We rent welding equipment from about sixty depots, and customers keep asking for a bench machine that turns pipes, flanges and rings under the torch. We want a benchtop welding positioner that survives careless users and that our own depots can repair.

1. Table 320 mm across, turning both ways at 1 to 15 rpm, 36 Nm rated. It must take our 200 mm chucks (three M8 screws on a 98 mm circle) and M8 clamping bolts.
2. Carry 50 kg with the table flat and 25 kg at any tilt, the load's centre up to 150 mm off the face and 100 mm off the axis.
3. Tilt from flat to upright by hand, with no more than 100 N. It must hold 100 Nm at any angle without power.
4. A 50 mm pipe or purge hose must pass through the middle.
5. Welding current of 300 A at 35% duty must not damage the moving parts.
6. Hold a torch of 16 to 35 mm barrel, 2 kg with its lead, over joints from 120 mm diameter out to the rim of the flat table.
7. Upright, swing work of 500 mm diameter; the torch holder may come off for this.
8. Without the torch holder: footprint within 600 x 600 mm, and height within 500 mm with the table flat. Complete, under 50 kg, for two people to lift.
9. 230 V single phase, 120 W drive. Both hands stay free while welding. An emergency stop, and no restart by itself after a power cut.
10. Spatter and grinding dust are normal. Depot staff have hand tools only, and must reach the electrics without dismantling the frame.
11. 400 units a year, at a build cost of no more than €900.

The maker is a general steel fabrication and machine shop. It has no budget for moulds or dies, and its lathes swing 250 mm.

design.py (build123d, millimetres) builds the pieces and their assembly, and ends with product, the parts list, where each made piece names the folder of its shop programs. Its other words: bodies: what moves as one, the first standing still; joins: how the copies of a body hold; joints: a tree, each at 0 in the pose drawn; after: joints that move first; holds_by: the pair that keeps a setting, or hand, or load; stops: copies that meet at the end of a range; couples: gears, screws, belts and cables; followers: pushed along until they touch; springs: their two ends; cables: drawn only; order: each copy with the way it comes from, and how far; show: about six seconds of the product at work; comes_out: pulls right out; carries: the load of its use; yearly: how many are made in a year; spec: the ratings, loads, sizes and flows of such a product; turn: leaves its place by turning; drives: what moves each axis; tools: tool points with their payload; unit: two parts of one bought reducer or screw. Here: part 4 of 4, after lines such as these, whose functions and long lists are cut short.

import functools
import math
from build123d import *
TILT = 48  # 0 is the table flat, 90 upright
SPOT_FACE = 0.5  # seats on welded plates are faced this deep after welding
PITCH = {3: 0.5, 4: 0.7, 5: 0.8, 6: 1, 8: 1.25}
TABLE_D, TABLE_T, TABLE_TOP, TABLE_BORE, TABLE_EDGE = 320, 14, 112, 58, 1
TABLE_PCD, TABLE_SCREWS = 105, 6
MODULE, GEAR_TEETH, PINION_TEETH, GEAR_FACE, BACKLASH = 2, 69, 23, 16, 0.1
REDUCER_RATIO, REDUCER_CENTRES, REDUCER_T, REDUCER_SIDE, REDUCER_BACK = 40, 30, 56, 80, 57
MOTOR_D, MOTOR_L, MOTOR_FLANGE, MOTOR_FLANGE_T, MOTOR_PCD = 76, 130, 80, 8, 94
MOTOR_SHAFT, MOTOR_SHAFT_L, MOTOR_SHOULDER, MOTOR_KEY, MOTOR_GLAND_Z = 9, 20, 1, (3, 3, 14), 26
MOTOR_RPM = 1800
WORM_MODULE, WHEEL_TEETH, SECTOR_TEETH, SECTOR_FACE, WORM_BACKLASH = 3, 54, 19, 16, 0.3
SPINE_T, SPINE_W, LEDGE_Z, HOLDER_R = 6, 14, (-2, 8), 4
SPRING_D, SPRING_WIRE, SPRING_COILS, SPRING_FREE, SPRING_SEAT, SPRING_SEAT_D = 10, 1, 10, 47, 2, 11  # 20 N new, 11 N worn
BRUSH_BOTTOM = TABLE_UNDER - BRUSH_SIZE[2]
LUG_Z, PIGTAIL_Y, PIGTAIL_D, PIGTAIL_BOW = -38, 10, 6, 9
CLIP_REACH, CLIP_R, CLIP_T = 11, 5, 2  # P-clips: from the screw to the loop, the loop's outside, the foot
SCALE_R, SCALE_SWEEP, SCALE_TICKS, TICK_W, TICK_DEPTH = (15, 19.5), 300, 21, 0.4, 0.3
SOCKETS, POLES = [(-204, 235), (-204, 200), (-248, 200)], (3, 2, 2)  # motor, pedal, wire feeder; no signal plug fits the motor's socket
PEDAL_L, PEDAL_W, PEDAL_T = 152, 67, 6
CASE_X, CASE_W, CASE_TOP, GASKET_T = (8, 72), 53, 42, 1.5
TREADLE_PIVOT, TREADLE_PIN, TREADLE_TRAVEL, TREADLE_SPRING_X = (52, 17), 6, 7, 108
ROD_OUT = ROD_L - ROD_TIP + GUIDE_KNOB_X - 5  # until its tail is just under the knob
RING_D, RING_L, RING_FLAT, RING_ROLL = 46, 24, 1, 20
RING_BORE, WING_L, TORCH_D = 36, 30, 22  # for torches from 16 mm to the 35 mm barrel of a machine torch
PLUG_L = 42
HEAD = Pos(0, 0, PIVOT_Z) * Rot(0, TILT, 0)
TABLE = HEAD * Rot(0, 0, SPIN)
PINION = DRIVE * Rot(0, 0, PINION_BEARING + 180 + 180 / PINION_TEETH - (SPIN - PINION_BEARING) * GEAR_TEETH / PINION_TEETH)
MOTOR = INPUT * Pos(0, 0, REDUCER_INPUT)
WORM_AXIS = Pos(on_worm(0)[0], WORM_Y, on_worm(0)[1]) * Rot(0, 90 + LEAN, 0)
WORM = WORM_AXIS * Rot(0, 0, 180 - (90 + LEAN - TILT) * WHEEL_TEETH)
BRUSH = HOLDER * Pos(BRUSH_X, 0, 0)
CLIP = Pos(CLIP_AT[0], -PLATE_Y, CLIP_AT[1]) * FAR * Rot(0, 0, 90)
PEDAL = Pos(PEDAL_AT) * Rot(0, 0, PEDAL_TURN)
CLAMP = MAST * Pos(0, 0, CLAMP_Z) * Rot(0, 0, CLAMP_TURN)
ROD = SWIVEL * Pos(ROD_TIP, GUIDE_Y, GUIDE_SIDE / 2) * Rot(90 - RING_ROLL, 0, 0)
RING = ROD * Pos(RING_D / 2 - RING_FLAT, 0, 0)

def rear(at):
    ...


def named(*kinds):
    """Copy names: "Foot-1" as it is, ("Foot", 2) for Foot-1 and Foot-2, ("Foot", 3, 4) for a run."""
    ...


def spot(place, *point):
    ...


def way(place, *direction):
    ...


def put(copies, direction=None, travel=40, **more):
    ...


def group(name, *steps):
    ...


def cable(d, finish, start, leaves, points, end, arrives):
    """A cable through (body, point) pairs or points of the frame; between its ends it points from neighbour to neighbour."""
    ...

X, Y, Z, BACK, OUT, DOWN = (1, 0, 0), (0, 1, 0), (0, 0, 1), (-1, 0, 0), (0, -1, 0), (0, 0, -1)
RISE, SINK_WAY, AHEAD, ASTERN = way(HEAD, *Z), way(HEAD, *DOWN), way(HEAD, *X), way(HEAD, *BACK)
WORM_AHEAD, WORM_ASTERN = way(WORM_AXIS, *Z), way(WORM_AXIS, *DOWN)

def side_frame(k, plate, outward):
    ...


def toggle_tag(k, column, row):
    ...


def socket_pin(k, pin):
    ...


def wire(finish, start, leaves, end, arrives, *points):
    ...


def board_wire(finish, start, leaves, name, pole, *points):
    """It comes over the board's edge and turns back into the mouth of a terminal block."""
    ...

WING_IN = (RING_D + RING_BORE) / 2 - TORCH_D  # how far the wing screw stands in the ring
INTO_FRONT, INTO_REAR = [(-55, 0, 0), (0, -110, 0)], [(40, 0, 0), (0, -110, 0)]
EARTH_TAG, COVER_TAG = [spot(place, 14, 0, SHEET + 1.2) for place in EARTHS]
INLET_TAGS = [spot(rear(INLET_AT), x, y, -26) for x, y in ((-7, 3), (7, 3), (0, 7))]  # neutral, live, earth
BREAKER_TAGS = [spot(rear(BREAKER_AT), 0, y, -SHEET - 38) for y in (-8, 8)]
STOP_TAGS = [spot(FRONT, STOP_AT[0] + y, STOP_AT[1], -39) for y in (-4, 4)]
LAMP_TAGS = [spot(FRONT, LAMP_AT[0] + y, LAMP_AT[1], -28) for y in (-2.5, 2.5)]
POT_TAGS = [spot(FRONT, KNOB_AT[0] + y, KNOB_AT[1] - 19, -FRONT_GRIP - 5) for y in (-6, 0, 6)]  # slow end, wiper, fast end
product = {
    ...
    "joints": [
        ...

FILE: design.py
        {"name": "torch grip", "type": "screw", "on": "torch arm", "moves": "wing screw", "at": spot(RING, 0, 0, 0), "axis": way(RING, *OUT), "pitch": PITCH[6],
         "range": [-360 * WING_IN / PITCH[6], 360 * (WING_L - WING_IN) / PITCH[6]], "comes_out": True},
    ],
    "stops": [{"joint": "tilt", "at": -TILT, "between": ["Near cheek-1", "Stop pin-1"]}, {"joint": "tilt", "at": 90 - TILT, "between": ["Near cheek-1", "Stop pin-2"]}],
    "couples": [
        {"follows": "pinion", "drive": "rotation", "ratio": -GEAR_TEETH / PINION_TEETH, "between": ["Pinion-1", "Spindle gear-1"]},
        {"follows": "rotor", "drive": "pinion", "ratio": REDUCER_RATIO, "between": ["Reducer worm-1", "Reducer wheel-1"], "unit": True},
        {"follows": "tilt", "drive": "handwheel", "ratio": 1 / WHEEL_TEETH, "between": ["Tilt sector-1", "Worm-1"]},
    ],
    "followers": [{"joint": "brush", "between": ["Carbon brush-1", "Table-1"], "toward": 1}],

    "springs": [
        {"copy": "Brush spring-1", "from": ["head", spot(BRUSH, 0, 0, LEDGE_Z[1] - SPRING_SEAT)], "to": ["brush", spot(BRUSH, 0, 0, BRUSH_BOTTOM + SPRING_SEAT)]},
        {"copy": "Pedal spring-1", "from": ["frame", spot(PEDAL, TREADLE_SPRING_X, 0, PEDAL_T + 2.5)], "to": ["treadle", spot(PEDAL, TREADLE_SPRING_X, 0, 27)]},
    ],
    "drives": [{"joint": "rotation", "by": ["Motor-1", "Motor rotor-1"], "rated": 36, "peak": 60, "speed": 6 * MOTOR_RPM / REDUCER_RATIO * PINION_TEETH / GEAR_TEETH, "brake": False}],
    "tools": [{"on": "Table-1", "at": spot(HEAD, 0, 0, TABLE_TOP), "payload_kg": 50}],
    "carries": [{"on": ["Table-1"], "newtons": 490}],
    # Mains, 230 V 1.4 A: inlet and its 3.15 A fuse, 2 A breaker, power switch (both poles), stop switch, board "mains"; the lamp hangs behind the power switch.
    # Armature, 0 to 200 V DC from a smoothed 320 V link, 0.75 A rated, 1.25 A limit: the board's direction relays, "motor", socket 1, motor lead, the motor's thermal cut-out, motor.
    # The stop switch cuts this rail at its source, and the relays fall back onto the brake resistor. Nothing starts again until pedal and mode switch have both been off.
    # Control, 12 V 0.25 A, isolated, from the board's own module: potentiometer on "speed"; direction switch on "direction"; pedal by socket 2 on "pedal" and mode switch on "mode", either of which asks for a run.
    # Wire feeder: the board's relay contact, "feeder" to socket 3.
    # Earth: inlet to the chassis stud, and from there to the cover's stud and through socket 1 to motor and head; the box screws bond the frame. Their seats are masked from paint.
    # Welding return, 300 A: the table's bare track, carbon brush, two leads, lug; the phenolic plate keeps it off the head. There is no brake, encoder, sensor or fan.
    "cables": [
        cable(7, "black rubber", spot(rear(SOCKETS[0]), 0, 0, PLUG_L), BACK,
              [(-255, -185, 228), (-250, -150, 205), (-210, -146, 200), spot(CLIP, 11, -8, 5), spot(CLIP, 11, 8, 5), (-135, -120, 175), (-130, -50, 150), (-165, 0, 200)],
              ("head", spot(MOTOR, 0, MOTOR_D / 2 + 14, MOTOR_GLAND_Z)), RISE),
        cable(6, "black rubber", spot(rear(SOCKETS[1]), 0, 0, PLUG_L), BACK,
              [(-262, -175, 185), (-275, -40, 110), (-290, 150, 75), (-305, 330, 4), (-275, 560, 3), (-135, 615, 3), (10, 500, 30), spot(PEDAL, -30, 0, CASE_TOP - 2)],
              spot(PEDAL, CASE_X[0] - 14, 0, CASE_TOP - 11), way(PEDAL, *X)),
        *[cable(PIGTAIL_D, "black rubber", ("brush", spot(BRUSH, 0, side * PIGTAIL_Y, BRUSH_BOTTOM)), SINK_WAY,  # slack above the clips, for the brush's wear
                [("head", spot(BRUSH, PIGTAIL_BOW, side * (SPINE_W / 2 + CLIP_R + 3), (BRUSH_BOTTOM + LEDGE_Z[1]) / 2)), *[("head", spot(BRUSH, 0, side * (SPINE_W / 2 + CLIP_R), z)) for z in (LEDGE_Z[1] + 1, sum(LEDGE_Z) / 2, LEDGE_Z[0] - 1)]],
                ("head", spot(BRUSH, 0, side * 4, LUG_Z)), SINK_WAY) for side in (-1, 1)],
        wire("brown", INLET_TAGS[1], X, BREAKER_TAGS[0], BACK, (-132, -245, 190)),
        wire("brown", BREAKER_TAGS[1], X, toggle_tag(0, -1, 0), X, (-110, -246, 280), (-30, -228, 298)),
        wire("blue", INLET_TAGS[0], X, toggle_tag(0, 1, 0), X, (-130, -240, 175), (-105, -250, 284), (-30, -224, 303)),
        wire("brown", toggle_tag(0, -1, -1), BACK, STOP_TAGS[1], X, (2, -212, 278)),
        board_wire("brown", STOP_TAGS[0], BACK, "mains", 0, (-25, -252, 255), (-105, -246, 165)),
        board_wire("blue", toggle_tag(0, 1, -1), BACK, "mains", 1, (-18, -248, 250), (-97, -243, 165)),
        wire("brown", toggle_tag(0, -1, -1), BACK, LAMP_TAGS[1], X, (0, -225, 272)),
        wire("blue", toggle_tag(0, 1, -1), BACK, LAMP_TAGS[0], X, (-6, -225, 268)),
        wire("green", INLET_TAGS[2], X, EARTH_TAG, BACK, (-138, -205, 165)),
        wire("green", EARTH_TAG, X, socket_pin(0, 0), BACK, (-143, -200, 200)),
        wire("green", EARTH_TAG, X, COVER_TAG, BACK, (-140, -222, 172), (-110, -258, 150), (-75, -262, 200), (-120, -258, 270), (-70, -250, 300), (-25, -235, 310)),  # long enough to lay the cover aside
        *[board_wire(colour, socket_pin(0, k + 1), X, "motor", k, (-148, -228 - 3 * k, 215), (-115, -250 - 3 * k, 160), (-25 + 7 * k, -242, 145)) for k, colour in enumerate(("red", "black"))],
        *[board_wire("white", socket_pin(1, k), X, "pedal", k, (-150, -220 - 3 * k, 212), (-105 + 5 * k, -238, 250)) for k in (0, 1)],
        *[board_wire("grey", socket_pin(2, k), X, "feeder", k, (-136, -240 - 4 * k, 222)) for k in (0, 1)],
        *[board_wire("white", toggle_tag(2, -1, -k), BACK, "mode", k, (-40 + 5 * k, -242, 246 - 5 * k)) for k in (0, 1)],
        *[board_wire("orange", toggle_tag(1, -1, k - 1), BACK, "direction", k, (8, -226, 229 + 8 * k), (-35 + 5 * k, -237, 248 + 2 * k)) for k in range(3)],
        *[board_wire("yellow", POT_TAGS[k], DOWN, "speed", k, (32, -230 + 6 * k, 168), (4 + 3 * k, -240, 205), (-12 + 5 * k, -234, 252)) for k in range(3)],
    ],
    "order": [
        *side_frame(1, "Near plate-1", OUT),
        put(named(("Tie bar", 2)), Y), put(named(("Tie washer", 2)), OUT), put(named(("Tie screw", 2)), OUT), put("Cable clip-1", Y), put("Clip screw-1", Y),
        group("head",
              put("Head channel-1"), put(["Near cheek-1", "Far cheek-1"], SINK_WAY, 90), put(["Bearing sleeve-1", "Pinion boss-1"], RISE, 60),
              group("pinion shaft", put("Pinion shaft-1"), put(["Pinion bearing outer ring-1", "Pinion bearing inner ring-1"], RISE)), put("@pinion shaft", RISE, 160),
              group("spindle",  # built flange down on the press, which bears on the inner rings; it slides into the sleeve, and out again, as one
                    put("Spindle-1"), put("Gear key-1", way(TABLE, *X)), put("Spindle gear-1", SINK_WAY, 110),
                    put("Guard floor-1", SINK_WAY, 90), put(["Spindle bearing outer ring-2", "Spindle bearing inner ring-2"], SINK_WAY, 90),
                    put("Bearing spacer-1", SINK_WAY, 70), put("Outer spacer-1", SINK_WAY, 70),
                    put(["Spindle bearing outer ring-1", "Spindle bearing inner ring-1"], SINK_WAY), put("Locknut-1", SINK_WAY)),
              put("@spindle", RISE, 120), put(named(("Guard screw", 3)), RISE, 60),
              put("Shaft key-1", path=[way(PINION, 4, 0, 0), way(HEAD, 0, 0, 40)]), put("Pinion-1", RISE), put("End washer-1", RISE), put("End screw-1", RISE),
              put("Reducer key-1", way(PINION, *X), 20),
              group("drive",
                    put("Reducer mount-1"), put(named(("Pillar", 3)), RISE), put(named(("Mount screw", 3)), SINK_WAY),
                    put(["Reducer case-1", "Reducer wheel-1", "Reducer worm-1"], SINK_WAY), put(named(("Reducer screw", 4)), RISE, 80),
                    group("motor", put(["Motor-1", "Motor rotor-1"]), put("Motor key-1", way(MOTOR, *X), 50)), put("@motor", Y), put(named(("Motor screw", 4)), Y, 150)),
              put("@drive", SINK_WAY, 130), put(named(("Pillar washer", 3)), RISE, 70), put(named(("Pillar screw", 3)), RISE, 80),
              group("hood", put("Guard band-1"), put("Guard lid-1", RISE), put(named(("Guard lug", 3)), SINK_WAY)), put("@hood", RISE), put(named(("Hood screw", 3)), RISE),
              put("Dowel-1", OUT), put("Trunnion-1", OUT), put(named(("Trunnion screw", 4)), OUT),
              put("Dowel-2", Y), put("Tilt sector-1", Y), put("Dowel-3", Y), put("Trunnion-2", Y), put(named(("Sector screw", 4)), Y, 90),
              group("brush holder", put("Insulator-1"), put("Brush holder-1", AHEAD), put(named(("Holder screw", 2)), ASTERN)),
              put("@brush holder", AHEAD), put(named(("Insulator screw", 2)), AHEAD, 60), put("Brush spring-1", RISE, 100), put("Carbon brush-1", RISE, 70), put("Brush lug-1", SINK_WAY),
              *[put(f"{part}-{k}", side) for k, side in ((1, OUT), (2, Y)) for part in ("Lead clip", "Lead clip screw")],
              put("Table-1", RISE), put(named(("Table screw", TABLE_SCREWS)), RISE)),
        put("@head", Y, 360),  # the near frame lies on its side: head and far frame are lowered onto it, and stand there by their weight
        group("far frame", *side_frame(2, "Far plate-1", Y)), put("@far frame", Y), put(named(("Tie washer", 3, 4)), Y), put(named(("Tie screw", 3, 4)), Y),
        put("Near cap-1", OUT), put("Near cap screw-1", OUT), put("Far cap-1", Y), put(named(("Far cap screw", 3)), Y), put("Lock screw-1", Z, 60),
        group("tilt worm",
              put("Worm shaft-1"), put("Worm-1", WORM_AHEAD, 100), put("Worm pin-1", way(WORM, *X)),
              group("front block", put("Worm block-1"), put("Worm bush-1", WORM_ASTERN)), put("@front block", WORM_AHEAD), put("End washer-2", WORM_AHEAD), put("End screw-2", WORM_AHEAD),
              group("rear block", put("Worm block-2"), put("Worm bush-2", WORM_AHEAD)), put("@rear block", WORM_ASTERN, 90),
              put("Worm shield-1", OUT), put(named(("Shield screw", 2)), OUT)),
        put("@tilt worm", path=[(0, -2 * SPOT_FACE, 0), way(WORM_AXIS, 20, 0, 0), way(WORM_AXIS, 0, 0, 260)]),
        put(named(("Block dowel", 4)), Y), put(named(("Block washer", 4)), Y), put(named(("Block screw", 4)), Y), put("Clamp knob-2", Y),
        put("Shaft key-2", path=[way(WORM, 8, 0, 0), way(WORM, 0, 0, -150)]), put("Handwheel-1", WORM_ASTERN), put("End washer-3", WORM_ASTERN, 90), put("End screw-3", WORM_ASTERN, 90),
        group("control box",
              put("Box chassis-1"), put(named(("Clinch nut", 2)), path=[(0, 10, 0), (0, 0, 60)]), put(named(("Clinch nut", 3, 4)), path=[(0, 10, 0), (0, 0, 20), (0, -40, 0)]),
              put(named(("Clinch nut", 5, 6)), path=[(0, 0, -10), (0, -110, 0)]), put(named(("Box nut", 4)), OUT, 110), put(named(("Standoff", 4), "Earth stud-1"), Y, 15),
              put("Panel-1", X), put(named(("Toggle switch", 3)), path=INTO_FRONT), put(named(("Toggle nut", 3)), X),
              put(["Stop switch-1", "Stop mushroom-1"], X, 50), put("Stop nut-1", path=INTO_FRONT), put("Lamp-1", X), put("Small panel nut-1", path=INTO_FRONT),
              put(["Potentiometer-1", "Potentiometer shaft-1"], path=INTO_FRONT), put("Potentiometer nut-1", X), put(["Speed knob-1", "Knob cap-1"], X),
              put(named("Motor socket-1", ("Signal socket", 2), "Breaker-1"), path=INTO_REAR), put(named(("Socket nut", 3), "Small panel nut-2"), BACK),
              put("Earth washer-1", OUT, 110), put("Earth tag-1", OUT, 110), put("Earth nut-1", OUT, 110),
              put("Mains inlet-1", BACK), put(named(("Inlet screw", 2)), BACK), put(named(("Inlet nut", 2)), path=INTO_REAR),
              put("Speed board-1", OUT, 110), put(named(("Board screw", 4)), OUT, 110)),
        put(named(("Box spacer", 4)), OUT), put("@control box", OUT), put(named(("Box screw", 4)), path=[(0, 28, 0), (-260, 0, 0)]), put(["Motor plug-1", "Pedal plug-1"], BACK),
        group("cover", put("Box cover-1"), put("Earth stud-2", Z), put("Earth washer-2", DOWN, 230), put("Earth tag-2", DOWN, 230), put("Earth nut-2", DOWN, 230),
              put("Handle-1", Z), put(named(("Handle screw", 2)), Z, 60), put("Handle plate-1", DOWN, 230), put(named(("Handle nut", 2)), DOWN, 230)),
        put("@cover", Z, 230), put(named(("Cover screw", 4)), OUT), put(named(("Cover screw", 5, 6)), Z),
        put(["Pedal base-1", "Pedal gasket-1", "Pedal hood-1", "Pedal treadle-1", "Pedal spring-1"], Z),
        put("Mast bracket-1", Y), put(named(("Bracket screw", 4)), Y),
        group("mast arm", put("Mast plate-1"), put("Mast arm-1", X), put("Mast socket-1", X)), put("@mast arm", X), put(named(("Mast screw", 4)), X),
        put("Post-1", Z, 60), put("Post plug-1", Z), put("Post pin-1", X), put(named(("Post bolt", 2)), OUT),
        put("Cross clamp-1", Z, 120), put("Clamp knob-1", way(CLAMP, *Y)), put("Clamp nut-1", way(CLAMP, *OUT)), put("Swivel block-1", Z, 100), put("Drop lever-1", DOWN, 50),
        group("torch arm", put("Short arm-1"), put("Torch clamp-1", way(ROD, *X)), put("Wing screw-1", way(RING, *Y))), put("@torch arm", way(ROD, *X), 200), put("Arm knob-1", Z),
    ],
    "show": [
        {"move": {"handwheel": -TILT * WHEEL_TEETH, "torch reach.slide": ROD_OUT, "torch reach.turn": RING_ROLL - 90}, "seconds": 1.5},
        {"move": {"torch height.turn": -178, "torch swivel": 42, "speed": SCALE_SWEEP / 2, "pedal": TREADLE_TRAVEL}, "seconds": 1},
        {"move": {"rotation": 135}, "seconds": 1.5, "steady": True},
        {"move": {"handwheel": (90 - TILT) * WHEEL_TEETH, "rotation": 315, "torch height.turn": -120}, "seconds": 2, "steady": True},
        {"move": {"rotation": 450}, "seconds": 1.5, "steady": True},
    ],
    "spec": {
        "grams": 39300,
        "volts": 230, "watts": 120,
        "loads": [{"joint": "tilt", "newton_metres": 100}, {"joint": "rotation", "newton_metres": 36}],
        "mates": [["Table-1", "PCD 98"]],
    },
}
